# Hydraulic tension dynamometer, 100 kN

**Who and why**
- Line crews who string conductors, earth wires and optical cables must know the pull in the line.
- They need a hydraulic tension dynamometer: a tool shackled into the line that turns the pull into oil pressure and shows it on a dial.

**Use**
- Rated pull 100 kN, often jerky. The line may untwist under load, and nothing may unscrew.
- It hangs free, outdoors, from −20 to +60 °C, in rain and dust.
- It travels loose among shackles and gets dropped. The dial must survive this.

**Targets**
- Reading within ±3% of the rated pull.
- Proof load 150 kN without lasting set.
- The load path holds 300 kN.
- If the oil is lost, the line stays held.
- At most 9 kg, since one person hooks it up overhead.
- At most 360 mm long over everything, in use.
- A depot can change a broken dial instrument with ordinary spanners.

**Must fit**
- At each end, a 12.5 t alloy shackle with a 29 mm pin.

**Volume and cost**
- 600 a year, in small lots.
- Works cost below 450 euros, with little money for tooling.

**Maker**
- A general engineering firm with machining, sheet metal, welding, heat treatment and finishing. Its regular suppliers offer forgings, castings, mouldings, springs, hydraulic components and instruments.

**Design reasoning**

**What the line does to the tool**

The whole pull passes through the tool, so I treat it as lifting gear that happens to have a dial. There are three load cases: 100 kN in use, 150 kN once at proof, and 300 kN without letting go. Twist comes on top, because a loaded cable untwists. Heat matters too: trapped oil that swells against a stop would show a pull that isn't there.

**Pulling on oil, or pushing on it**

I can let the line push a piston on a full-bore oil chamber. The pull must then be led round the chamber by two side rods and two crossheads. With the rods 110 mm apart, each head sees 100,000 × 110 / 4 = 2.75 million N mm. At 300 MPa and 40 mm width it is 37 mm thick and weighs about 1.5 kg. Two of them eat a third of the mass allowance and 74 mm of length.

The other way is to pull the piston by its rod against oil on the rod side. The barrel is then the frame, and the whole pull runs along one axis. It costs a rod seal, whose drag hurts the reading and stays open until it is measured.

**How much pressure**

Low pressure is kind to seals but needs area. At 10 MPa the bore is 116 mm; two end caps 19 mm thick then grow from 85 to about 126 mm across and add 2.0 kg, which breaks the 9 kg limit. At the other end, gauge and seals are rated to 40 MPa, and with a 72 mm bore the proof load would make 43.4. I choose a 75 mm bore and a 28 mm rod: π/4 × (75² − 28²) = 3,802 mm², so 100 kN gives 26.3 MPa and 150 kN gives 39.5. A stock 0 to 40 MPa gauge then stands at 66% of its scale at the rated pull, and "26.3 MPa = 100 kN" is printed on its guard.

U-cups would drag with an estimated 3 to 6% of the pull. Both seals are therefore PTFE slide rings on nitrile O-rings. PTFE hardly stretches, so each ring slides into a groove that is open toward the oil, and a split backup ring, 1.3 mm thick, springs in after it and holds it there. The oil presses it against the closed side. Over their 3 mm of width the oil presses them on with π × (75 + 28) × 3 × 26.3 = 25.5 kN, so at a friction of 0.04 to 0.1 they drag with 1.0 to 2.6 kN.

The barrel is S355 tube, 95 mm across. Where the oil port's ring widens the bore to 76.6 mm, the proof pressure of 39.5 MPa makes 39.5 × (47.5² + 38.3²) / (47.5² − 38.3²) = 186 MPa of hoop stress. Bands of 103 mm leave 9 mm of wall outside the cap threads.

**Where the piston may go**

About 90 ml of oil, warmed by 40 K, swells by 90,000 × 0.0007 × 40 = 2,520 mm³, or 0.66 mm of piston travel. The piston therefore floats 1 mm off the blind cap. At rated pull I expect the oil to give about 0.5 mm. After 6 mm the piston's hub lands on the gland cap, so a leak lowers the reading but doesn't drop the line. The dial then reads low on a tight line, so a band of red enamel, in a shallow groove of the rod, comes into sight after 3 mm; cold and rated pull take only 1.16 mm. The gland cap's boss is 14 mm long, since with 10 mm the dust ring would rub the band off. The room behind the piston breathes through a sintered filter, so that no vacuum carries part of the pull past the oil.

**Threads that carry everything**

Both caps are 42CrMo4 and screw in with M85 x 2 against shoulders. Seven turns engage, at about 38 MPa of shear. A welded blind end would save a thread, but a through bore can be honed from end to end, and both ends share their tools.

The eyes end in M26 x 1.5 studs. Their reliefs are 23.9 mm across, 449 mm². The anchor stud sees 100,000 / 449 = 223 MPa. The rod's thread lies in oil and also bears the pressure on the rod's section, 26.3 × 616 = 16.2 kN, which makes 259 MPa. With 42CrMo4 at 900 MPa tensile, the rod lets go near 348 kN.

The rod can swivel in its seals, and at a friction of 0.1 I estimate their drag at 80 N m. A 6 mm slotted pin through each stud and its mate shears at 26 kN over two planes, good for about 330 N m. Locking compound holds the caps.

The eyes are 66 mm balls with flats 26 mm apart and 32 mm holes. Beside the hole about 825 mm² remain, so 121 MPa. Forged blanks would look natural, but they need two dies and still have to be turned, threaded and drilled. A ball and a cone come straight off the lathe from pre-hardened bar, and the cost aim settles it. The rod is ground and hard-chromed.

**Getting pressure to the dial**

In line with the pull, the guarded gauge would add some 60 mm and break the length limit, so it sits on the side. Its M14 stem needs more depth than the 10 mm wall has. A barrel thick enough to take the thread would be 122 mm across over the 59 mm between its bands and, with the neck's foot saved, weigh about 1.8 kg more. A welded neck does the job locally.

If oil could get under the neck, it would lift the 56 mm foot with 26.3 × 2,463 = 65 kN at every pull. I let the stem reach through the neck and seal with a copper washer on the barrel itself. Apart from knocks on the guard, the weld then carries only the tightening force, estimated at 11 kN.

The port opens into a ramped ring in the bore. The piston's slide ring stands at most 75.6 mm across on its O-ring and passes the 76.6 mm ring untouched at assembly. Even with the piston at its safety stop, the seal's groove ends 12.3 mm short of the ramp.

**Keeping blows off the gauge**

A steel cup screws on the neck's flange, and a knurled ring clamps a 2 mm polycarbonate pane on a nitrile cushion. The pane stays 1.8 mm above the gauge. Unlocked, the guard could work loose and drop from overhead, and locking compound can crack polycarbonate. An M3 grub screw therefore locks the cup on the neck, and another the ring on the cup. A moulded housing would need a tool that 600 a year hardly repay; tube and sheet need none, or only a cheap steel-rule die. The gauge goes in first, with an open spanner in a pocket of the neck, and then the cup passes over it.

**Made and bought**

Barrel, caps, piston, neck, cup and ring are turned; the barrel is bored, threaded and honed after welding, so the weld can't distort the finished bore. The nameplate is cut from thin aluminium, printed with a correction for temperature, rolled and glued on. Seals, guide rings, pins, grub screws, breather, fill plug and the liquid-filled gauge with its restrictor are catalogue items.

**Order of assembly**

1. Each eye is screwed home in its mate, drilled with it for the pin, and kept with it.
2. The gland cap gets its seals, and the rod goes through it. Piston and pin follow, and the group slides into the barrel.
3. The blind cap goes in with its pinned anchor eye.
4. A setting screw in the vent holds the float while oil is pumped in at the gland end, until the open gauge port, the highest point, runs free of air.
5. Gauge, fill plug and breather go in. Then come the proof test, calibration with rising and falling load, and the guard, its two grub screws and the nameplate.

**Check against the brief**

- **±3%: missed on the estimate, to be tested.** The class 1.0 gauge may be off by 0.4 MPa, 1.5% of the rated pressure; class 1.6 would take 2.4%. That leaves about 1.5% for drag at 20 °C, and I estimate 1.0 to 2.6%; drag and leakage at rest have to be measured. If the slide rings drag too much, seals with less friction have to be found, which the model doesn't have. At −20 or +60 °C the gauge may drift by another 0.04% of its scale per K, so 0.64 MPa, or 2.4% of the rated pressure. The nameplate carries a correction for this, whose values have to be measured on the chosen gauge.
- **150 kN without set: missed, taken strictly.** The studs' sections stay elastic at 334 and 388 MPa, against 650 MPa yield. Thread roots, relief corners, the sides of the eye holes, and the edges of the oil port and of the blind cap's pin hole yield locally, once. The last two already reach yield at 100 kN, so the proof test must come before use. Gauge and seals are rated to 40 MPa, and the proof test stays within that, with 150,000 / 3,802 = 39.5 MPa. Whether local yield counts as set is a question to the buyer.
- **300 kN: met by sum at the studs,** about 348 kN at the rod's, but not shown for the whole path. The oil would reach 300,000 / 3,802 = 78.9 MPa and the barrel 372 MPa of hoop stress, above its yield of 355 but below its tensile strength of 470. The blind cap's bending round its pin hole has still to be worked out, and its disc thickened if it falls short. Gauge and seals aren't part of that claim; if a bursting gauge can throw the pane, the guard needs a vent.
- **Jerky pull: not shown.** The restrictor steadies the pointer, but fatigue at the stud threads, the oil port, the neck's weld and the blind cap's pin hole must be calculated, for a number and height of jerks that the buyer has yet to give.
- **Line held without oil: met,** by the hub after 6 mm. The shock of a sudden loss is to be tested. The dial then reads low on a tight line, and the red band on the rod gives warning.
- **Untwisting: met on the estimate,** 330 N m at the pins and about 500 N m of friction in the loaded cap threads, against 80; the drag is to be measured. With the oil lost, the hub rubs on the gland cap with about 0.1 × 100 kN × 20 mm = 200 N m, still less than either. The guard's threads see no twist, and a grub screw locks each; they must still be checked for tightness.
- **9 kg: met,** 8.1 kg with oil.
- **360 mm: met,** 321 mm at rated pull and 327 mm at the safety stop.
- **Temperature: met** for the float, 0.66 of 1 mm when filled at 20 °C. Seals, oil and gauge at −20 °C are to be tested, and the barrel's S355 must be ordered as J2, the grade with proven toughness at −20 °C.
- **Drops, rain and dust: to be tested.**
- **Dial change: met for the swap itself,** with a hook spanner, a 14 mm spanner and a key for the cup's grub screw. The tool must then be refilled and bled, which also takes an 8 mm spanner, a 5 mm key and the setting screw, and calibrated on a tensile machine.
- **Shackles: met** for 29 mm pins. A 12 t grade 6 shackle doesn't enter.
- **450 euros: not costed.** Bar and tube in place of forgings, shared cap threads and catalogue hydraulics serve it; a costing for small lots is due before release.

**A dial that can still mislead**

Until the drag is measured and the values of the temperature correction are known, the dial can be more than 3% off. Both hold up the release.

design.py (build123d, millimetres) builds the pieces and their assembly, and ends with product, the parts list, where each made piece names the folder of its shop programs. Its other words: bodies: what moves as one, the first standing still; joins: how the copies of a body hold; joints: a tree, each at 0 in the pose drawn; holds_by: the pair that keeps a setting, or hand, or load; stops: copies that meet at the end of a range; order: each copy with the way it comes from, and how far; show: about six seconds of the product at work; stands: false if it is held, hung or bolted down; mounted: what a wall, door or bench holds; carries: the load of its use; yearly: how many are made in a year; spec: the ratings, loads, sizes and flows of such a product.

FILE: design.py
"""In-line hydraulic tension dynamometer, 100 kN: the pull presses a piston on trapped oil, and a gauge shows the pressure."""
from math import asin, atan2, cos, hypot, pi, radians, sin, sqrt

from build123d import *


# Rating
RATED_N = 100_000
BORE, ROD_D = 75, 28  # their ring area turns 100 kN into 26.3 MPa, and the proof load into 39.5
RATED_MPA = RATED_N / (pi / 4 * (BORE**2 - ROD_D**2))
STROKE = 6  # until the hub lands on the gland cap, if the oil is lost
FLOAT = 1  # the piston floats this far off the blind cap, so that warm oil can swell without a reading
RATED_TRAVEL = 0.5  # the oil gives about this much at the rated pull

# Threads, as diameter and pitch
CAP_THREAD = (85, 2)  # seven turns engage, and take 38 MPa of shear at the rated pull
STUD_THREAD = (26, 1.5)
CUP_THREAD = (68, 1)  # four turns engage
RING_THREAD = (72, 1)  # three turns engage
GAUGE_THREAD = (14, 1.5)  # M14 x 1.5 gauge port with a flat seat
VENT_THREAD = (5, 0.8)
FILL_THREAD = (8, 1.25)
GRUB_THREAD = (3, 0.5)
RELIEF, SOCKET_RELIEF, FINE_RELIEF = 4, 3.15, 2  # widths of the reliefs for pitch 2, 1.5 and 1
RELIEF_CLEAR = 0.5  # an inside relief is this much larger than its thread
EDGE = 0.5  # broken edges

# Studs: like a crane hook's shank they carry the pull without preload, and are screwed home and cross-pinned
STUD_L, STUD_FLANK, STUD_R = 28, 2, 2  # the thread, which engages for one diameter, and its relief's flank and corners
ANCHOR_RELIEF, ROD_RELIEF = 6, 4
PIN_D, PIN_L, PIN_WALL, PIN_TAPER, PIN_SLOT = 6, 40, 1.2, 1.3, 0.72  # ISO 8752, good for 330 N m against the seals' 80

# Barrel
BARREL_L, BAND_D, WAIST_D = 104, 103, 95
BAND_W, BAND_SLOPE = 21, 1.5
CAP_T = 19
LEAD_L, LEAD_D = 4, 78  # the cone that leads the seals into the bore
PORT_D, PORT_SEAT_D, PORT_SINK = 3, 12.3, 1  # the gauge's washer seals on the barrel itself, so the neck's weld stays dry
PORT_MOUTH_D, PORT_MOUTH = 5.5, 1.5  # clears the gauge's tip as an EN 837-1 port does, so that the stem bears on its washer alone
RUNNEL_D, RUNNEL_W, RUNNEL_RAMP = 76.6, 4, 3  # the port opens into this ring, clear of the piston's slide ring
WELD_LEG = 5  # the bead round the neck runs onto the bands' slopes at the crown, and is not drawn
END, SEAT = BARREL_L / 2, BARREL_L / 2 - CAP_T

# Caps
FLARE_D, FLARE_L, STUB_D, STUB_L = 36, 7.5, 31, 15
FLARE_R = 4  # rounds the stub's root, which carries the pull into the disc
PAD_D, PAD_H = 44, 1  # stops the piston if the rod is pushed in
STUB_MOUTH = 0.8  # this chamfer clears the stud's corner
CAP_PIN_AT, PIN_LEAD_D = 13, 8  # below the blind cap's face; the pin's hole is wider beyond the pin
BOSS_D, BOSS_L = 38, 14  # long enough to hide the rod's red band outside the dust ring
SPIGOT_D, SPIGOT_L = 74.95, 13
GLAND_BORE = 28.2
HOLE_R, FILL_R = 31, 27.5  # from the axis to the spanner holes and the vent, and to the fill port
VENT_TAP = 8
BREATHER_L, BREATHER_HEX, BREATHER_HEAD, BREATHER_BORE, FILTER_D, FILTER_T = 4.5, 8, 3.5, 2.5, 6, 2
SPANNER_D, SPANNER_DEPTH = 5.2, 7  # for a face spanner with 5 mm pins
FILL_DRILL, FILL_TAP, FILL_SINK_D, FILL_SINK = 6.8, 17, 15, 5.5
PLUG_L, PLUG_HEAD_D, PLUG_HEAD, PLUG_KEY = 10, 14, 4.4, 5  # ISO 7380

# Seals and guides
PISTON_SEAL_DEPTH, ROD_SEAL_DEPTH, SEAL_GROOVE = 3.75, 3.65, 3.2  # grooves of the slide rings
SLIDE_T, SLIDE_L, SEAL_CORD = 1.45, 3, 2.62  # a slide ring, and the O-ring that presses it on
GUIDE_DEPTH, GUIDE_GROOVE = 1.55, 5.6  # ISO 10766 sizes
GUIDE_T, GUIDE_L, SPLIT = 1.5, 5.4, 1
KEEPER_DEPTH, KEEPER_GROOVE = 2.4, 1.4  # for the split backup rings that hold the slide rings in their open grooves
PISTON_FRONT_D, ROD_MOUTH_D = BORE - 2 * GUIDE_DEPTH, ROD_D + 2 * GUIDE_DEPTH  # the slide rings pass here without stretching
DUST_CORD, DUST_GROOVE_D, DUST_GROOVE = 2.5, 32.1, 3.15
CORD, O_RING_D, O_GROOVE_D, O_GROOVE = 3, 70, 70.2, 5.3
BACKUP_T = 1.3
O_GROOVE_AT, KEEPER_AT, ROD_SEAL_AT, ROD_GUIDE_AT, DUST_AT = 2.5, 2, 3.4, 26, 36  # from the gland cap's oil face
PISTON_SEAL_AT, PISTON_GUIDE_AT, PISTON_KEEPER_AT = 4.5, 7.7, 13.3  # from the piston's back, so the guide ring runs in oil
BONDED_ID, BONDED_WEB, BONDED_D, BONDED_T, BONDED_LIP = 8.7, 10.6, 14, 1, 0.15  # bonded seal M8
WASHER_ID, WASHER_D, WASHER_T = 5.2, 12, 2

# Piston
PISTON_D, PISTON_L, HUB_D = 74.8, 22, 48
HUB_FLATS, HUB_FLAT_L = 41, 17  # for a 41 mm spanner
PILOT_D, PILOT_L, PILOT_PLAY = 22, 5, 0.03  # the rod's tip centres the piston and seats on the floor of its hole
TIP_AT, SOCKET_AT, PISTON_PIN_AT, MOUTH_AT = 6, 10, 25.5, 40  # from the piston's back: floor, thread's end, pin, thread's start
PISTON_X, GLAND_X = -SEAT + PAD_H + FLOAT, SEAT - SPIGOT_L
PISTON_H = GLAND_X - STROKE - PISTON_X

# Eyes: a ball and a cone, with two flats
BALL_D, EYE_T, EYE_HOLE, EYE_CHAMFER = 66, 26, 32, 2.5  # the holes take the 29 mm pins of 12.5 t alloy shackles
RUN_OUT_R, RIM_BREAK, RIM_FADE = 5, 0.7, 3
SHANK_D, SHANK_L, ANCHOR_CONE, ANCHOR_FLAT = 38, 25, 42.5, 42  # cone and flat reach so far from the hole's centre
ROD_CONE, ROD_FLAT, ROD_EYE_X = 51.5, 47.5, 120
ROD_GROUND = 27.93  # 20 microns of hard chrome bring it to 28 f7
ROD_LEAD = 5  # the cone from the relief up to the rod, which leads it into its seal
MARK_AT, MARK_W, MARK_DEPTH = 3, 3, 0.1  # groove for a band of red enamel, which leaves the boss after 3 mm if the oil is lost
ROD_TIP, ANCHOR_TIP = ROD_EYE_X - PISTON_X - TIP_AT, ANCHOR_CONE + SHANK_L + ANCHOR_RELIEF + STUD_L  # from the hole's centre
ROD_PIN, ANCHOR_PIN = ROD_EYE_X - PISTON_X - PISTON_PIN_AT, ANCHOR_CONE + SHANK_L + STUB_L + CAP_PIN_AT
ANCHOR_EYE_X = -(END + STUB_L + SHANK_L + ANCHOR_CONE)
ANCHOR_ROLL, ROD_ROLL = 45, 57

# Neck and guard; heights are above the barrel's axis
NECK_D, NECK_TOP = 56, 73.5
FLANGE_T, FLANGE_CONE = 6.5, 5.5
POCKET_W, POCKET_DEPTH = 48, 5.5  # a 14 mm spanner swings 60 degrees in it
WELL_D, WELL_CLEAR = 22, 1.5  # room round and under the gauge's square
CUP_D, CUP_H, CUP_CHAMFER = 74, 36.5, 1.5
CUP_BORE, CUP_THREAD_L = 65, 6.5
RECESS_D, RECESS_DEPTH = 66, 27  # clears the bezel while the cup is screwed on
HOOK_D, HOOK_DEPTH, HOOK_AT = 6.2, 2.5, 16  # at the rear, for a hook spanner with a 6 mm pin
RING_D, RING_BORE, RING_H, RING_LIP, RING_CHAMFER = 78, 61, 9.5, 2, 1
KNURL_COUNT, KNURL_W, KNURL_DEPTH, KNURL_ANGLE = 100, 1.3, 0.15, 30  # every third groove of the knurl, drawn shallow
PANE_D, PANE_T = 70.5, 2  # its legend, 26.3 MPa = 100 kN, is print
PANE_SEAT_D, PANE_SEAT = 71, 1.5  # centres the pane in the ring
CUSHION_BORE, CUSHION_T, CUSHION_SQUEEZE = 64.5, 1, 0.2
GRUB_L, GRUB_KEY, CUP_GRUB_AT, RING_GRUB_AT = 3, 1.5, 3.1, -5.4  # at the front, one through the cup and one through the ring
PLATE_H, PLATE_T, PLATE_ANGLE, PLATE_AT = 14, 0.5, 110, 46  # its correction for temperature is print
CUP_AT, POCKET_AT, PORT_FLOOR = NECK_TOP - FLANGE_T, NECK_TOP - POCKET_DEPTH, WAIST_D / 2 - PORT_SINK
PANE_AT = CUP_AT + CUP_H + CUSHION_T - CUSHION_SQUEEZE

# Gauge, size 60, bought with its restrictor, Bourdon tube and movement; its origin is its sealing face
CASE_D, BEZEL_D, BEZEL_H, WINDOW_D, DIAL_D = 60, 64, 6, 57, 54
STEM_L, STEM_NOSE, STEM_SQUARE, SQUARE_H, CASE_H = 14, 2.5, 14, 13, 27
STEM_TIP_D, STEM_TIP = 5, 2  # the centring tip of EN 837-1
DIAL_DEPTH, WINDOW_DEPTH, WINDOW_T = 8, 1.5, 2.5
SCALE_MPA, SWEEP, SCALE_R, ZERO_AT = 40, 270, 23, 124
DIAL_T, SPINDLE_D, POINTER_AT, POINTER_T, POINTER_TAIL, POINTER_HUB = 0.5, 1.5, 1, 0.4, 8, 5
GAUGE_H, GAUGE_AT = STEM_L + SQUARE_H + CASE_H, PORT_FLOOR + WASHER_T
DIAL_AT = GAUGE_AT + GAUGE_H - DIAL_DEPTH
WELL_FLOOR = GAUGE_AT + STEM_L - WELL_CLEAR

AXIS_Z = BAND_D / 2
ON, UNDER = (Align.CENTER, Align.CENTER, Align.MIN), (Align.CENTER, Align.CENTER, Align.MAX)


def annulus(bore, d, z, length):
    """A plain ring that stands on z: a groove, a relief or a washer."""
    with BuildPart() as ring:
        with BuildSketch(Plane.XY.offset(z)):
            Circle(d / 2)
            Circle(bore / 2, mode=Mode.SUBTRACT)
        extrude(amount=length)
    return ring.part


def rims(part, d, *heights):
    """The round edges of diameter d at these heights."""
    circles = part.edges().filter_by(GeomType.CIRCLE)
    return [e for e in circles if abs(2 * e.radius - d) < 0.01 and any(abs(e.arc_center.Z - z) < 0.01 for z in heights)]


def root(thread):
    """Diameter of the relief behind an outside thread, and of its chamfer."""
    return thread[0] - 1.4 * thread[1]


def stud(start, relief, *beyond):
    """An eye's thread from z = start upward, its rounded relief, and what lies beyond, as (diameter, height above the relief)."""
    r, core, top = STUD_THREAD[0] / 2, root(STUD_THREAD) / 2, STUD_L + relief
    with BuildPart() as end:
        with BuildSketch(Plane.XZ.shift_origin((0, 0, start))) as outline:
            Polygon((0, 0), (core, 0), (r, r - core), (r, STUD_L), (core, STUD_L + STUD_FLANK), (core, top),
                    *[(d / 2, top + z) for d, z in beyond], (0, top + beyond[-1][1]), align=None)
            fillet([v for v in outline.vertices() if abs(v.X - core) < 0.01 and v.Y > STUD_L], STUD_R)
        revolve(axis=Axis.Z)
    return end.part


def pin_hole(z):
    """Along x. It is drilled through an eye and its mate together, once the two are screwed home."""
    return Pos(Z=z) * Cylinder(PIN_D / 2, BAND_D, rotation=(0, 90, 0), mode=Mode.PRIVATE)


def make_barrel():
    band = END - BAND_W
    with BuildPart() as barrel:
        with BuildSketch(Plane.XZ):
            Polygon((RUNNEL_D / 2, 0), (WAIST_D / 2, 0), (WAIST_D / 2, band - BAND_SLOPE), (BAND_D / 2, band), (BAND_D / 2, END),
                    (CAP_THREAD[0] / 2, END), (CAP_THREAD[0] / 2, SEAT), (LEAD_D / 2, SEAT), (BORE / 2, SEAT - LEAD_L),
                    (BORE / 2, RUNNEL_W / 2 + RUNNEL_RAMP), (RUNNEL_D / 2, RUNNEL_W / 2), align=None)
        revolve(axis=Axis.Z)
        add(annulus(CAP_THREAD[0], CAP_THREAD[0] + RELIEF_CLEAR, SEAT, RELIEF), mode=Mode.SUBTRACT)
        chamfer(rims(barrel, BAND_D, END) + rims(barrel, CAP_THREAD[0], END), EDGE)
        mirror(about=Plane.XY)
        with Locations(Plane.ZX.offset(WAIST_D / 2)):  # gauge seat and oil port
            CounterBoreHole(PORT_D / 2, PORT_SEAT_D / 2, PORT_SINK, WAIST_D / 2)
            Hole(PORT_MOUTH_D / 2, PORT_SINK + PORT_MOUTH)
    return barrel.part


def cap_disc():
    """The threaded disc of both caps, with its outer face at z = 0."""
    with BuildPart() as disc:
        Cylinder(CAP_THREAD[0] / 2, CAP_T, align=UNDER)
        chamfer(rims(disc, CAP_THREAD[0], 0, -CAP_T), (CAP_THREAD[0] - root(CAP_THREAD)) / 2)
        with PolarLocations(HOLE_R, 2):
            Hole(SPANNER_D / 2, SPANNER_DEPTH)
    return disc.part


def make_blind_cap():
    with BuildPart() as cap:
        with BuildSketch(Plane.XZ):
            Polygon((0, 0), (FLARE_D / 2, 0), (STUB_D / 2, FLARE_L), (STUB_D / 2, STUB_L), (0, STUB_L), align=None)
        revolve(axis=Axis.Z)
        add(cap_disc())
        fillet(rims(cap, FLARE_D, 0), FLARE_R)
        with Locations((0, 0, -CAP_T)):
            Cylinder(PAD_D / 2, PAD_H, align=UNDER)
        Hole(STUD_THREAD[0] / 2)
        chamfer(rims(cap, STUD_THREAD[0], STUB_L), STUB_MOUTH)
        add(pin_hole(-CAP_PIN_AT), mode=Mode.SUBTRACT)  # the barrel's thread shuts it at both ends
        with Locations((0, 0, -CAP_PIN_AT)), PolarLocations(PAD_D / 2, 2), Locations(Rot(Y=90)):
            Cylinder(PIN_LEAD_D / 2, CAP_THREAD[0] / 2, align=ON, mode=Mode.SUBTRACT)
            Cone(PIN_D / 2, PIN_LEAD_D / 2, 0.3 * (PIN_LEAD_D - PIN_D), align=UNDER, mode=Mode.SUBTRACT)  # the drill's point
        with Locations((0, -HOLE_R)):  # vent
            CounterBoreHole((VENT_THREAD[0] - VENT_THREAD[1]) / 2, VENT_THREAD[0] / 2, VENT_TAP)
    return cap.part


def make_gland_cap():
    face = -CAP_T - SPIGOT_L
    with BuildPart() as cap:
        add(cap_disc())
        Cylinder(BOSS_D / 2, BOSS_L, align=ON)
        with Locations((0, 0, face)):
            Cylinder(SPIGOT_D / 2, SPIGOT_L, align=ON)
        Hole(GLAND_BORE / 2)
        add(annulus(ROD_D, ROD_MOUTH_D, face, ROD_SEAL_AT), mode=Mode.SUBTRACT)
        chamfer(rims(cap, BOSS_D, BOSS_L) + rims(cap, SPIGOT_D, face) + rims(cap, ROD_MOUTH_D, face) + rims(cap, GLAND_BORE, BOSS_L), EDGE)
        add(annulus(O_GROOVE_D, SPIGOT_D, face + O_GROOVE_AT, O_GROOVE), mode=Mode.SUBTRACT)
        add(annulus(ROD_D, ROD_D + 2 * ROD_SEAL_DEPTH, face + ROD_SEAL_AT, SEAL_GROOVE), mode=Mode.SUBTRACT)
        add(annulus(ROD_D, ROD_D + 2 * KEEPER_DEPTH, face + KEEPER_AT, KEEPER_GROOVE), mode=Mode.SUBTRACT)
        add(annulus(ROD_D, ROD_D + 2 * GUIDE_DEPTH, face + ROD_GUIDE_AT, GUIDE_GROOVE), mode=Mode.SUBTRACT)
        add(annulus(ROD_D, DUST_GROOVE_D, face + DUST_AT, DUST_GROOVE), mode=Mode.SUBTRACT)
        with Locations((0, FILL_R)):  # fill port
            CounterBoreHole(FILL_DRILL / 2, FILL_SINK_D / 2, FILL_SINK)
            Hole(FILL_THREAD[0] / 2, FILL_TAP)
    return cap.part


def make_piston():
    with BuildPart() as piston:
        Cylinder(PISTON_D / 2, PISTON_L, align=ON)
        Cylinder(HUB_D / 2, PISTON_H, align=ON)
        with Locations((0, 0, PISTON_H)):  # blind, so that it needs no seal
            CounterBoreHole(STUD_THREAD[0] / 2, ROD_D / 2, PISTON_H - MOUTH_AT, PISTON_H - SOCKET_AT)
            Hole(PILOT_D / 2, PISTON_H - TIP_AT)
        add(annulus(STUD_THREAD[0], STUD_THREAD[0] + RELIEF_CLEAR, SOCKET_AT, SOCKET_RELIEF), mode=Mode.SUBTRACT)
        add(annulus(PISTON_FRONT_D, BORE, PISTON_SEAL_AT, PISTON_L - PISTON_SEAL_AT), mode=Mode.SUBTRACT)
        chamfer(rims(piston, PISTON_D, 0) + rims(piston, PISTON_FRONT_D, PISTON_L) + rims(piston, HUB_D, PISTON_H) + rims(piston, ROD_D, PISTON_H), EDGE)
        add(annulus(BORE - 2 * KEEPER_DEPTH, BORE, PISTON_KEEPER_AT, KEEPER_GROOVE), mode=Mode.SUBTRACT)
        add(annulus(BORE - 2 * PISTON_SEAL_DEPTH, BORE, PISTON_SEAL_AT, SEAL_GROOVE), mode=Mode.SUBTRACT)
        with BuildSketch(Plane.XY.offset(PISTON_H)):  # spanner flats
            Circle(PISTON_D / 2)
            Rectangle(PISTON_D, HUB_FLATS, mode=Mode.SUBTRACT)
        extrude(amount=-HUB_FLAT_L, mode=Mode.SUBTRACT)
        add(pin_hole(PISTON_PIN_AT), mode=Mode.SUBTRACT)  # on the oil side of the seal
    return piston.part


def tangent(r, x, z):
    """Where a line from (x, z), below a circle of radius r about the origin, touches it on the +x side."""
    angle = atan2(z, x) + pi / 2 - asin(r / hypot(x, z))
    return r * cos(angle), r * sin(angle)


def rim_line(neck_d, cone, flat):
    """The broken edge round a flat: its radius, where it leaves that circle, and where it fades out."""
    x, z = tangent(BALL_D / 2, neck_d / 2, -cone)
    fade = RUN_OUT_R + RIM_FADE - flat
    cone_r = x + (neck_d / 2 - x) * (fade - z) / (-cone - z)
    end = (sqrt(cone_r**2 - (EYE_T / 2) ** 2), fade)
    r = sqrt(BALL_D**2 - EYE_T**2) / 2 - RIM_BREAK
    return r, tangent(r, *end), end


def eye_head(neck_d, cone, flat):
    """The head of both eyes: the hole lies along y, the cone points to -z."""
    touch = tangent(BALL_D / 2, neck_d / 2, -cone)
    r, (x0, z0), (x1, z1) = rim_line(neck_d, cone, flat)
    with BuildPart() as head:
        with BuildSketch(Plane.XZ):
            with BuildLine():
                Polyline((0, BALL_D / 2), (0, -cone), (neck_d / 2, -cone), touch)
                RadiusArc(touch, (0, BALL_D / 2), -BALL_D / 2)
            make_face()
        revolve(axis=Axis.Z)
        with BuildSketch(Plane.YZ):  # the flats, which run out in a radius
            with Locations((EYE_T / 2, -flat)):
                RectangleRounded(BALL_D, 2 * BALL_D, RUN_OUT_R, align=Align.MIN)
            mirror(about=Plane.YZ)
        extrude(amount=BALL_D, both=True, mode=Mode.SUBTRACT)
        Cylinder(EYE_HOLE / 2, BALL_D, rotation=(90, 0, 0), mode=Mode.SUBTRACT)
        chamfer([e for e in rims(head, EYE_HOLE, 0) if e.arc_center.Y], EYE_CHAMFER)
        with BuildPart(mode=Mode.SUBTRACT):  # the broken edges
            with BuildLine(Plane.XZ.offset(EYE_T / 2)) as rim:
                Line((x1, z1), (x0, z0))
                ThreePointArc((x0, z0), (0, r), (-x0, z0))
                Line((-x0, z0), (-x1, z1))
            with BuildSketch(Plane((x1, -EYE_T / 2, z1), x_dir=(0, 1, 0), z_dir=(x1 - x0, 0, z1 - z0))):
                Polygon((-0.2, -0.2), (3, 3), (-0.2, 3), align=None)
            sweep(path=rim.line)
            mirror(about=Plane.XZ)
    return head.part


def make_anchor_eye():
    with BuildPart() as eye:
        add(eye_head(SHANK_D, ANCHOR_CONE, ANCHOR_FLAT))
        add(stud(-ANCHOR_TIP, ANCHOR_RELIEF, (SHANK_D - 4 * EDGE, 0), (SHANK_D, 2 * EDGE), (SHANK_D, SHANK_L)))
        add(pin_hole(-ANCHOR_PIN), mode=Mode.SUBTRACT)
    return eye.part


def make_rod_eye():
    start = PILOT_L - ROD_TIP
    with BuildPart() as eye:
        with Locations((0, 0, start)):
            Cylinder((PILOT_D - PILOT_PLAY) / 2, PILOT_L, align=UNDER)
        chamfer(rims(eye, PILOT_D - PILOT_PLAY, -ROD_TIP), EDGE)
        add(stud(start, ROD_RELIEF, (ROD_GROUND, ROD_LEAD), (ROD_GROUND, -ROD_CONE - start - STUD_L - ROD_RELIEF)))
        add(eye_head(ROD_GROUND, ROD_CONE, ROD_FLAT))
        add(annulus(ROD_GROUND - 2 * MARK_DEPTH, ROD_GROUND, END + BOSS_L - MARK_AT - MARK_W - ROD_EYE_X, MARK_W), mode=Mode.SUBTRACT)
        add(pin_hole(-ROD_PIN), mode=Mode.SUBTRACT)
    return eye.part

def make_neck():
    """Its origin lies on the barrel's axis. The flange is the guard's floor, so the gauge is tightened before the cup goes on."""
    with BuildPart() as neck:
        with BuildSketch(Plane.XZ):
            Polygon((0, 0), (NECK_D / 2, 0), (NECK_D / 2, CUP_AT - FLANGE_CONE), (CUP_THREAD[0] / 2, CUP_AT),
                    (CUP_THREAD[0] / 2, NECK_TOP), (0, NECK_TOP), align=None)
        revolve(axis=Axis.Z)
        chamfer(rims(neck, CUP_THREAD[0], NECK_TOP), (CUP_THREAD[0] - root(CUP_THREAD)) / 2)
        Cylinder(WAIST_D / 2, CUP_D, rotation=(0, 90, 0), mode=Mode.SUBTRACT)  # saddle
        with BuildSketch(Plane.XY.offset(POCKET_AT)):  # spanner pocket, open to the rear and shut by the cup
            SlotCenterPoint((0, CUP_D / 2), (0, 0), POCKET_W)
        extrude(amount=POCKET_DEPTH, mode=Mode.SUBTRACT)
        with Locations((0, 0, POCKET_AT)):  # the gauge's thread, tapped right through
            CounterBoreHole(GAUGE_THREAD[0] / 2, WELL_D / 2, POCKET_AT - WELL_FLOOR)
    return neck.part


def make_guard_cup():
    step = CUP_H - CUP_THREAD_L
    with BuildPart() as cup:
        Cylinder(CUP_D / 2, step, align=ON)
        Cylinder(RING_THREAD[0] / 2, CUP_H, align=ON)
        with Locations((0, 0, CUP_H)):
            CounterBoreHole(CUP_BORE / 2, RECESS_D / 2, RECESS_DEPTH)
        Cylinder(CUP_THREAD[0] / 2, FLANGE_T, align=ON, mode=Mode.SUBTRACT)
        chamfer(rims(cup, CUP_D, 0), CUP_CHAMFER)
        chamfer(rims(cup, RING_THREAD[0], CUP_H), (RING_THREAD[0] - root(RING_THREAD)) / 2)
        add(annulus(root(RING_THREAD), CUP_D, step, FINE_RELIEF), mode=Mode.SUBTRACT)
        add(annulus(CUP_THREAD[0], CUP_THREAD[0] + RELIEF_CLEAR, FLANGE_T - FINE_RELIEF, FINE_RELIEF), mode=Mode.SUBTRACT)
        with Locations(Plane.ZX.offset(CUP_D / 2)), Locations((HOOK_AT, 0)):
            Hole(HOOK_D / 2, HOOK_DEPTH)
        with Locations(Plane.XZ.offset(CUP_D / 2)), Locations((0, CUP_GRUB_AT)):
            Hole(GRUB_THREAD[0] / 2, GRUB_L + EDGE)
    return cup.part

def make_guard_ring():
    """The lip's underside is at z = 0. It clamps pane and cushion on the cup's rim, and nothing bears on the gauge."""
    with BuildPart() as groove:
        with BuildSketch():
            Polygon((0, 0), (2 * KNURL_DEPTH, -KNURL_W), (2 * KNURL_DEPTH, KNURL_W), align=None)
        extrude(amount=0.75 * RING_H, both=True)
    with BuildPart() as ring:
        add(annulus(RING_BORE, RING_D, RING_LIP - RING_H, RING_H))
        Cylinder(PANE_SEAT_D / 2, RING_H, align=UNDER, mode=Mode.SUBTRACT)
        with Locations((0, 0, -PANE_SEAT)):
            Cylinder(RING_THREAD[0] / 2, RING_H, align=UNDER, mode=Mode.SUBTRACT)
        chamfer(rims(ring, RING_D, RING_LIP), RING_CHAMFER)
        chamfer(rims(ring, RING_D, RING_LIP - RING_H) + rims(ring, RING_BORE, RING_LIP), EDGE)
        add(annulus(RING_THREAD[0], RING_THREAD[0] + RELIEF_CLEAR, -PANE_SEAT - FINE_RELIEF, FINE_RELIEF), mode=Mode.SUBTRACT)
        for hand in 1, -1:  # diamond knurl
            with Locations((0, 0, RING_LIP - RING_H / 2)), PolarLocations(RING_D / 2 - KNURL_DEPTH, KNURL_COUNT, hand):
                add(groove.part, rotation=(hand * KNURL_ANGLE, 0, 0), mode=Mode.SUBTRACT)
        with Locations(Plane.XZ.offset(RING_D / 2)), Locations((0, RING_GRUB_AT)):
            Hole(GRUB_THREAD[0] / 2, GRUB_L + EDGE)
    return ring.part


def make_guard_pane():
    with BuildPart() as pane:
        Cylinder(PANE_D / 2, PANE_T, align=ON)
    return pane.part


def make_cushion():
    """Drawn free; the pane squeezes it by a fifth onto the cup's rim."""
    return annulus(CUSHION_BORE, PANE_D, 0, CUSHION_T)


def make_nameplate():
    with BuildPart() as plate:
        with BuildSketch(Plane.XZ):
            with Locations((NECK_D / 2, 0)):
                Rectangle(PLATE_T, PLATE_H, align=Align.MIN)
        revolve(axis=Axis.Z, revolution_arc=PLATE_ANGLE)
        with Locations(Location((0, 0, WELD_LEG + EDGE - PLATE_AT), (0, 0, PLATE_ANGLE / 2))):  # the lower corners clear the weld
            Cylinder(WAIST_D / 2, CUP_D, rotation=(90, 0, 0), mode=Mode.SUBTRACT)
    return plate.part


# Bought parts
def make_grub_screw():
    with BuildPart() as screw:
        Cylinder(GRUB_THREAD[0] / 2, GRUB_L, align=UNDER)
        with BuildSketch():
            RegularPolygon(GRUB_KEY / 2, 6, major_radius=False)
        extrude(amount=-GRUB_KEY, mode=Mode.SUBTRACT)
    return screw.part


def split_ring(bore, d, length):
    """Cut on a slant, so that it springs into its groove."""
    with BuildPart() as ring:
        add(annulus(bore, d, 0, length))
        with Locations((d / 2, 0, length / 2)):
            Box(d / 2, SPLIT, d / 2, rotation=(45, 0, 0), mode=Mode.SUBTRACT)
    return ring.part


def make_guide_ring(bore):
    return split_ring(bore, bore + 2 * GUIDE_T, GUIDE_L)


def make_o_ring(bore, cord):
    with BuildPart() as ring:
        Torus((bore + cord) / 2, cord / 2)
    return ring.part


def make_lock_pin():
    with BuildPart() as pin:
        Cylinder(PIN_D / 2, PIN_L, align=UNDER)
        chamfer(pin.edges().filter_by(GeomType.CIRCLE), PIN_TAPER, PIN_WALL / 2)
        Hole(PIN_D / 2 - PIN_WALL)
        with Locations((0, -PIN_D / 2)):
            Box(PIN_SLOT, PIN_D, PIN_L, align=UNDER, mode=Mode.SUBTRACT)
    return pin.part


def make_breather():
    with BuildPart() as breather:
        with BuildSketch():
            RegularPolygon(BREATHER_HEX / 2, 6, major_radius=False)
        extrude(amount=BREATHER_HEAD)
        Cylinder(VENT_THREAD[0] / 2, BREATHER_L, align=UNDER)
        with Locations((0, 0, BREATHER_HEAD)):
            CounterBoreHole(BREATHER_BORE / 2, FILTER_D / 2, FILTER_T)
    return breather.part


def make_breather_filter():
    with BuildPart() as disc:
        Cylinder(FILTER_D / 2, FILTER_T, align=UNDER)
    return disc.part


def make_fill_plug():
    with BuildPart() as plug:
        with BuildSketch(Plane.XZ):
            with BuildLine():
                rim, crown = (PLUG_HEAD_D / 2, 0.7), (0.6 * PLUG_KEY, PLUG_HEAD)
                Polyline(crown, (0, PLUG_HEAD), (0, -PLUG_L), (FILL_THREAD[0] / 2, -PLUG_L), (FILL_THREAD[0] / 2, 0), (PLUG_HEAD_D / 2, 0), rim)
                RadiusArc(rim, crown, -PLUG_HEAD_D / 2)
            make_face()
        revolve(axis=Axis.Z)
        with BuildSketch(Plane.XY.offset(PLUG_HEAD)):
            RegularPolygon(PLUG_KEY / 2, 6, major_radius=False)
        extrude(amount=-PLUG_KEY / 2, mode=Mode.SUBTRACT)
    return plug.part


def make_gauge_stem():
    with BuildPart() as stem:
        Cylinder(root(GAUGE_THREAD) / 2, STEM_NOSE, align=ON)
        Cylinder(STEM_TIP_D / 2, STEM_TIP, align=UNDER)  # centres the washer
        with Locations((0, 0, STEM_L)):
            Cylinder(GAUGE_THREAD[0] / 2, STEM_L - STEM_NOSE, align=UNDER)
            Box(STEM_SQUARE, STEM_SQUARE, SQUARE_H, align=ON)
        Hole(PORT_D / 2, STEM_L)
    return stem.part


def make_gauge_case():
    with BuildPart() as case:  # solid under the dial, where tube, movement and damping liquid lie
        with Locations((0, 0, GAUGE_H)):
            Cylinder(CASE_D / 2, CASE_H, align=UNDER)
            Cylinder(BEZEL_D / 2, BEZEL_H, align=UNDER)
            Hole(DIAL_D / 2, DIAL_DEPTH + DIAL_T)
        add(annulus(DIAL_D, WINDOW_D, GAUGE_H - WINDOW_DEPTH - WINDOW_T, WINDOW_T), mode=Mode.SUBTRACT)
        add(annulus(DIAL_D, WINDOW_D, GAUGE_H - DIAL_DEPTH - DIAL_T, DIAL_T), mode=Mode.SUBTRACT)
        fillet(rims(case, CASE_D, GAUGE_H - CASE_H), 2)
        fillet(rims(case, BEZEL_D, GAUGE_H), 0.5)
        chamfer(rims(case, DIAL_D, GAUGE_H), 1)
    return case.part


def make_gauge_dial():
    with BuildPart() as dial:
        with BuildSketch():
            Circle(WINDOW_D / 2)
            with PolarLocations(SCALE_R - 1, SCALE_MPA + 1, 0, -SWEEP, endpoint=True):  # a printed tick for each MPa, drawn as a slit
                Rectangle(2, 0.35, mode=Mode.SUBTRACT)
            with PolarLocations(SCALE_R - 2, SCALE_MPA // 10 + 1, 0, -SWEEP, endpoint=True):
                Rectangle(4, 0.7, mode=Mode.SUBTRACT)
        extrude(amount=-DIAL_T)
        Hole(SPINDLE_D / 2)
        with Locations((SCALE_R - 6, 0.9)):
            Cylinder(0.5, 2, align=ON)  # stops the pointer at zero
    return dial.part


def make_gauge_pointer():
    with BuildPart() as pointer:
        with BuildSketch(Plane.XY.offset(POINTER_AT)):
            Polygon((-POINTER_TAIL, -1), (SCALE_R - 1, -0.25), (SCALE_R - 1, 0.25), (-POINTER_TAIL, 1), align=None)
            Circle(POINTER_HUB / 2 + 0.5)
            Circle(SPINDLE_D / 2, mode=Mode.SUBTRACT)
        extrude(amount=POINTER_T)
    return pointer.part


def make_gauge_hub():
    with BuildPart() as hub:
        with Locations((0, 0, POINTER_AT + POINTER_T)):
            Cone(POINTER_HUB / 2, POINTER_HUB / 3, 1.2, align=ON)
            Cylinder(SPINDLE_D / 2, POINTER_AT + POINTER_T + DIAL_T, align=UNDER)
        with Locations((0, 0, POINTER_AT)):
            Cylinder(SPINDLE_D, POINTER_T, align=UNDER)  # riveted over under the pointer
    return hub.part


def make_gauge_window():
    with BuildPart() as window:
        Cylinder(WINDOW_D / 2, WINDOW_T, align=UNDER)
    return window.part


def on_axis(x, way=1, roll=0):
    """A place on the barrel's axis: the piece's z points along way, and its y up."""
    return Location(Plane((x, 0, AXIS_Z), x_dir=(0, way, 0), z_dir=(way, 0, 0))) * Rot(Z=way * roll)


def on_neck(height, turn=0):
    return Location((0, 0, AXIS_Z + height), (0, 0, turn))


if __name__ == "__main__":
    fill_seat = on_axis(END - FILL_SINK) * Pos(0, FILL_R)
    blind_end, vent = on_axis(-END, -1, ANCHOR_ROLL), Pos(0, -HOLE_R)
    crosswise = Pos(X=PIN_L / 2) * Rot(Y=90)
    lock_pin = make_lock_pin()
    grub_screw = make_grub_screw()
    backup_ring = split_ring(O_GROOVE_D, BORE, BACKUP_T)
    assembly = Compound(children=[
        on_axis(0) * make_barrel(),  # Barrel-1
        on_neck(0) * make_neck(),  # Neck-1
        blind_end * make_blind_cap(),  # Blind cap-1
        on_axis(ANCHOR_EYE_X, -1, ANCHOR_ROLL) * make_anchor_eye(),  # Anchor eye-1
        on_axis(END) * make_gland_cap(),  # Gland cap-1
        on_axis(ROD_EYE_X, 1, ROD_ROLL) * make_rod_eye(),  # Rod eye-1
        on_axis(PISTON_X, 1, ROD_ROLL) * make_piston(),  # Piston-1
        on_axis(PISTON_X + PISTON_PIN_AT, 1, ROD_ROLL) * crosswise * lock_pin,  # Lock pin-1
        blind_end * Pos(Z=-CAP_PIN_AT) * crosswise * lock_pin,  # Lock pin-2
        on_axis(PISTON_X + PISTON_SEAL_AT) * annulus(BORE - 2 * SLIDE_T, BORE, 0, SLIDE_L),  # Piston seal-1
        on_axis(PISTON_X + PISTON_SEAL_AT + SEAL_GROOVE / 2) * make_o_ring(BORE - PISTON_SEAL_DEPTH - SLIDE_T - SEAL_CORD, SEAL_CORD),  # Piston seal O-ring-1
        on_axis(PISTON_X + PISTON_GUIDE_AT) * make_guide_ring(BORE - 2 * GUIDE_DEPTH),  # Piston guide ring-1
        on_axis(GLAND_X + ROD_SEAL_AT + SEAL_GROOVE, -1) * annulus(ROD_D, ROD_D + 2 * SLIDE_T, 0, SLIDE_L),  # Rod seal-1
        on_axis(GLAND_X + ROD_SEAL_AT + SEAL_GROOVE / 2) * make_o_ring(ROD_D + ROD_SEAL_DEPTH + SLIDE_T - SEAL_CORD, SEAL_CORD),  # Rod seal O-ring-1
        on_axis(GLAND_X + ROD_GUIDE_AT) * make_guide_ring(ROD_D + 2 * (GUIDE_DEPTH - GUIDE_T)),  # Rod guide ring-1
        on_axis(GLAND_X + KEEPER_AT) * split_ring(ROD_D, ROD_D + 2 * KEEPER_DEPTH, BACKUP_T),  # Rod backup ring-1
        on_axis(GLAND_X + DUST_AT + DUST_GROOVE / 2) * make_o_ring(ROD_D, DUST_CORD),  # Dust O-ring-1
        on_axis(GLAND_X + O_GROOVE_AT + (O_GROOVE - BACKUP_T) / 2) * make_o_ring(O_RING_D, CORD),  # Cap O-ring-1
        on_axis(GLAND_X + O_GROOVE_AT + O_GROOVE, -1) * backup_ring,  # Backup ring-1
        on_axis(PISTON_X + PISTON_KEEPER_AT + KEEPER_GROOVE - BACKUP_T) * backup_ring,  # Backup ring-2
        fill_seat * annulus(BONDED_WEB, BONDED_D, 0, BONDED_T),  # Bonded seal ring-1
        fill_seat * annulus(BONDED_ID, BONDED_WEB, -BONDED_LIP, BONDED_T + 2 * BONDED_LIP),  # Bonded seal lip-1
        fill_seat * Pos(Z=BONDED_T) * make_fill_plug(),  # Fill plug-1
        blind_end * vent * make_breather(),  # Breather-1
        blind_end * vent * Pos(Z=BREATHER_HEAD) * make_breather_filter(),  # Breather filter-1
        on_neck(PORT_FLOOR) * annulus(WASHER_ID, WASHER_D, 0, WASHER_T),  # Gauge washer-1
        on_neck(GAUGE_AT) * make_gauge_stem(),  # Gauge stem-1
        on_neck(GAUGE_AT) * make_gauge_case(),  # Gauge case-1
        on_neck(DIAL_AT, ZERO_AT) * make_gauge_dial(),  # Gauge dial-1
        on_neck(DIAL_AT, ZERO_AT) * make_gauge_pointer(),  # Gauge pointer-1
        on_neck(DIAL_AT) * make_gauge_hub(),  # Gauge hub-1
        on_neck(GAUGE_AT + GAUGE_H - WINDOW_DEPTH) * make_gauge_window(),  # Gauge window-1
        on_neck(CUP_AT) * make_guard_cup(),  # Guard cup-1
        on_neck(PANE_AT - CUSHION_T + CUSHION_SQUEEZE / 2) * make_cushion(),  # Cushion-1
        on_neck(PANE_AT) * make_guard_pane(),  # Guard pane-1
        on_neck(PANE_AT + PANE_T) * make_guard_ring(),  # Guard ring-1
        on_neck(CUP_AT + CUP_GRUB_AT) * Pos(Y=-CUP_D / 2) * Rot(X=90) * grub_screw,  # Grub screw-1
        on_neck(PANE_AT + PANE_T + RING_GRUB_AT) * Pos(Y=-RING_D / 2) * Rot(X=90) * grub_screw,  # Grub screw-2
        on_neck(PLATE_AT, -90 - PLATE_ANGLE / 2) * make_nameplate(),  # Nameplate-1
    ])


def thread(size, male, z0, z1, y=0):
    return {"male": male, "d": size[0], "pitch": size[1], "from": [0, y, z0], "to": [0, y, z1]}


def stud_thread(start):
    return thread(STUD_THREAD, True, start, start + STUD_L)


def grub_thread(d, z):
    """Through the front wall of a round piece of diameter d."""
    return thread(GRUB_THREAD, False, z, z) | {"from": [0, -d / 2, z], "to": [0, GRUB_L - d / 2, z]}


def made(folder, material, finish, *threads):
    return {"folder": folder, "material": material, "finish": finish, "threads": list(threads)}


def bought(name, material, finish, **more):
    return {"bought": name, "material": material, "finish": finish, **more}


def put(*copies, way=(0, 0, 1), travel=60):
    return {"put": list(copies), "from": way, "travel": travel}


def across(roll):
    """Along the lock pin of an eye that has this roll."""
    return 0, cos(radians(roll)), sin(radians(roll))


LEFT, RIGHT = (-1, 0, 0), (1, 0, 0)
GAUGE = "shock-resistant back-entry pressure gauge 60, liquid filled, 0 to 400 bar, class 1.0, M14x1.5, restrictor 0.3, bezel 64 at most"
BREATHER = "breather plug M5, brass, with sintered bronze filter"
BONDED = "bonded seal M8, 8.7 x 14 x 1, nitrile, 400 bar"
PISTON_SEAL = "piston slide ring seal for bore 75, groove 67.5 x 3.2, bronze-filled PTFE with nitrile O-ring, 400 bar"
ROD_SEAL = "rod slide ring seal for rod 28, groove 35.3 x 3.2, bronze-filled PTFE with nitrile O-ring, 400 bar"
RATED_SWING = SWEEP * RATED_MPA / SCALE_MPA

product = {
    "name": "Hydraulic tension dynamometer, 100 kN",
    "yearly": 600,
    "pieces": {
        "Barrel": made("barrel", "structural steel S355", "black paint",
                       thread(CAP_THREAD, False, END, SEAT + RELIEF), thread(CAP_THREAD, False, -END, -SEAT - RELIEF)),
        "Neck": made("neck", "structural steel S355", "black paint", thread(CUP_THREAD, True, NECK_TOP, CUP_AT)),
        "Blind cap": made("blind_cap", "alloy steel 42CrMo4", "black paint", thread(CAP_THREAD, True, 0, -CAP_T),
                          thread(STUD_THREAD, False, STUB_L, -CAP_T - PAD_H), thread(VENT_THREAD, False, 0, -VENT_TAP, -HOLE_R)),
        "Gland cap": made("gland_cap", "alloy steel 42CrMo4", "black paint", thread(CAP_THREAD, True, 0, -CAP_T)),
        "Anchor eye": made("anchor_eye", "alloy steel 42CrMo4", "chrome", stud_thread(-ANCHOR_TIP)),
        "Rod eye": made("rod_eye", "alloy steel 42CrMo4", "chrome", stud_thread(PILOT_L - ROD_TIP)),
        "Piston": made("piston", "steel C45", "blackened steel", thread(STUD_THREAD, False, MOUTH_AT, SOCKET_AT + SOCKET_RELIEF)),
        "Guard cup": made("guard_cup", "mild steel S235", "black paint",
                          thread(CUP_THREAD, False, 0, FLANGE_T - FINE_RELIEF), thread(RING_THREAD, True, CUP_H, CUP_H - CUP_THREAD_L + FINE_RELIEF),
                          grub_thread(CUP_D, CUP_GRUB_AT)),
        "Guard ring": made("guard_ring", "mild steel S235", "zinc steel", thread(RING_THREAD, False, RING_LIP - RING_H, -PANE_SEAT - FINE_RELIEF),
                           grub_thread(RING_D, RING_GRUB_AT)),
        "Grub screw": bought("grub screw ISO 4026 M3 x 3, stainless", "stainless steel 304", "stainless steel", threads=[thread(GRUB_THREAD, True, 0, -GRUB_L)]),
        "Guard pane": made("guard_pane", "PC", "clear"),
        "Cushion": made("cushion", "rubber NBR", "black rubber"),
        "Nameplate": made("nameplate", "aluminium 1050-H14", "black paint"),
        "Lock pin": bought(f"slotted spring pin ISO 8752 {PIN_D} x {PIN_L}, heavy duty, 26.04 kN", "spring steel", "oiled spring steel", grams=5.3),
        "Breather": bought(BREATHER, "brass", "brass", threads=[thread(VENT_THREAD, True, 0, -BREATHER_L)]),
        "Breather filter": bought(BREATHER, "sintered bronze", "bronze"),
        "Fill plug": {"bought": f"ISO7380 M{FILL_THREAD[0]}x{PLUG_L}", "finish": "zinc steel"},
        "Piston seal": bought(PISTON_SEAL, "PTFE", "brown plastic", flexible=True),
        "Piston seal O-ring": bought(PISTON_SEAL, "rubber NBR", "black rubber"),
        "Rod seal": bought(ROD_SEAL, "PTFE", "brown plastic", flexible=True),
        "Rod seal O-ring": bought(ROD_SEAL, "rubber NBR", "black rubber"),
        "Dust O-ring": {"bought": f"ORING {ROD_D}x{DUST_CORD}", "material": "rubber NBR"},
        "Piston guide ring": bought("split piston guide ring for bore 75, groove 71.9 x 5.6, bronze-filled PTFE", "PTFE", "brown plastic", flexible=True),
        "Rod guide ring": bought("split rod guide ring for rod 28, groove 31.1 x 5.6, bronze-filled PTFE", "PTFE", "brown plastic", flexible=True),
        "Rod backup ring": bought("split backup ring 28 x 32.8 x 1.3, PTFE", "PTFE", "white plastic", flexible=True),
        "Cap O-ring": {"bought": f"ORING {O_RING_D}x{CORD}", "material": "rubber NBR"},
        "Backup ring": bought("split backup ring 70.2 x 75 x 1.3, PTFE", "PTFE", "white plastic", flexible=True),
        "Bonded seal ring": bought(BONDED, "zinc steel", "zinc steel"),
        "Bonded seal lip": bought(BONDED, "rubber NBR", "black"),
        "Gauge washer": bought("gauge sealing washer 5.2 x 12 x 2 for M14x1.5, copper", "copper, annealed", "copper"),

        "Gauge stem": bought(GAUGE, "brass", "brass", grams=35, threads=[thread(GAUGE_THREAD, True, STEM_L, STEM_NOSE)]),
        "Gauge case": bought(GAUGE, "stainless steel 304", "stainless steel", grams=150),
        "Gauge dial": bought(GAUGE, "aluminium", "#e6dfc3 paint", grams=3),
        "Gauge pointer": bought(GAUGE, "aluminium", "black paint", grams=0.06),
        "Gauge hub": bought(GAUGE, "brass", "brass", grams=0.16),
        "Gauge window": bought(GAUGE, "PC", "clear", grams=7),
    },
    "bodies": {"body": [], "rod": ["Rod eye-1", "Piston-1", "Lock pin-1", "Piston seal-1", "Piston seal O-ring-1", "Piston guide ring-1", "Backup ring-2"], "pointer": ["Gauge pointer-1", "Gauge hub-1"]},
    "joins": [["Neck-1", "Barrel-1", "weld"],
              ["Nameplate-1", "Neck-1", "glue"], ["Lock pin-1", "Piston-1", "press"], ["Lock pin-2", "Blind cap-1", "press"],
              # these are screwed, and "glue" is the compound that locks their threads and keeps water out
              ["Anchor eye-1", "Blind cap-1", "glue"], ["Blind cap-1", "Barrel-1", "glue"], ["Gland cap-1", "Barrel-1", "glue"]],
    "joints": [
        # the trapped oil, which is not drawn, holds the rod near 0; it reaches a stop only during filling or if the oil is lost
        {"name": "pull", "type": "turn-slide", "on": "body", "moves": "rod", "at": [0, 0, AXIS_Z], "axis": RIGHT, "range": [-FLOAT, STROKE], "holds_by": "load"},
        # the oil's pressure turns the pointer, through the restrictor and the gauge's own movement
        {"name": "reading", "type": "hinge", "on": "body", "moves": "pointer", "at": [0, 0, AXIS_Z + DIAL_AT], "axis": [0, 0, -1], "range": [0, SWEEP], "holds_by": "load"},
    ],
    "stops": [{"joint": "pull.slide", "at": -FLOAT, "between": ["Piston-1", "Blind cap-1"]}, {"joint": "pull.slide", "at": STROKE, "between": ["Piston-1", "Gland cap-1"]}],
    "order": [
        put("Barrel-1"), put("Neck-1"),  # the barrel is bored, honed and painted after this weld
        # O-rings and split rings are stretched or folded into their grooves; the slide rings are pushed straight in
        {"group": "piston", "steps": [put("Piston-1"), put("Piston seal O-ring-1", way=RIGHT), put("Piston seal-1", way=RIGHT), put("Piston guide ring-1", way=RIGHT), put("Backup ring-2", way=RIGHT)]},
        {"group": "gland", "steps": [
            put("Gland cap-1"), put("Rod seal O-ring-1", way=LEFT, travel=15), put("Rod seal-1", way=LEFT, travel=15), put("Rod backup ring-1", way=LEFT, travel=15), put("Backup ring-1", way=LEFT), put("Cap O-ring-1", way=LEFT),
            put("Rod guide ring-1", "Dust O-ring-1", way=RIGHT), put("Rod eye-1", way=RIGHT, travel=100), put("@piston", way=LEFT),
            put("Lock pin-1", way=across(ROD_ROLL))]},
        put("@gland", way=RIGHT, travel=100),
        {"group": "anchor", "steps": [put("Blind cap-1"), put("Anchor eye-1", way=LEFT), put("Lock pin-2", way=across(ANCHOR_ROLL), travel=70)]},
        put("@anchor", way=LEFT),  # the dry end of the bore is greased first
        # Filling is no step here: a setting screw in the vent holds the piston at its float, and 90 cm3 of HLP 32 oil are pumped in at the
        # fill port until the open gauge port, which is the highest point and the bleed, runs free of air
        put("Gauge washer-1"), put("Gauge stem-1", "Gauge case-1", "Gauge dial-1", "Gauge pointer-1", "Gauge hub-1", "Gauge window-1"),
        put("Bonded seal ring-1", "Bonded seal lip-1", way=RIGHT, travel=20), put("Fill plug-1", way=RIGHT, travel=20),  # topped up, this end uppermost
        put("Breather-1", "Breather filter-1", way=LEFT, travel=20),  # in the setting screw's place; then the proof test at 150 kN and calibration
        put("Guard cup-1"), put("Cushion-1"), put("Guard pane-1"), put("Guard ring-1"),
        put("Grub screw-1", "Grub screw-2", way=(0, -1, 0), travel=20), put("Nameplate-1", way=(0, -1, 0)),
    ],
    "show": [
        {"move": {"pull.slide": RATED_TRAVEL / 2, "reading": RATED_SWING / 2}, "seconds": 1.5},
        {"move": {"pull.slide": RATED_TRAVEL, "reading": RATED_SWING}, "seconds": 1.5},
        {"move": {"pull.turn": 45}, "seconds": 1},  # the line untwists
        {"move": {"pull.slide": 0, "pull.turn": 0, "reading": 0}, "seconds": 2},
    ],
    "stands": False,  # it hangs in the line
    "mounted": ["Anchor eye-1"],  # it swings in a shackle on the anchor, and is not bolted down
    "carries": [{"on": ["Rod eye-1"], "newtons": RATED_N, "way": RIGHT}],  # from the piston to the gland cap the oil carries it
    "spec": {
        "grams": 8100,
        "loads": [{"in": "Barrel-1", "bar": round(10 * RATED_MPA)}],
        # the oil stands still, and this is the way that its pressure takes from the fill port to the gauge
        "flows": [{"of": "oil", "bar": round(10 * RATED_MPA), "in": [GLAND_X + 2, 0, AXIS_Z + FILL_R], "out": [0, 0, AXIS_Z + GAUGE_AT + STEM_NOSE], "bore": PORT_D}],
    },
}
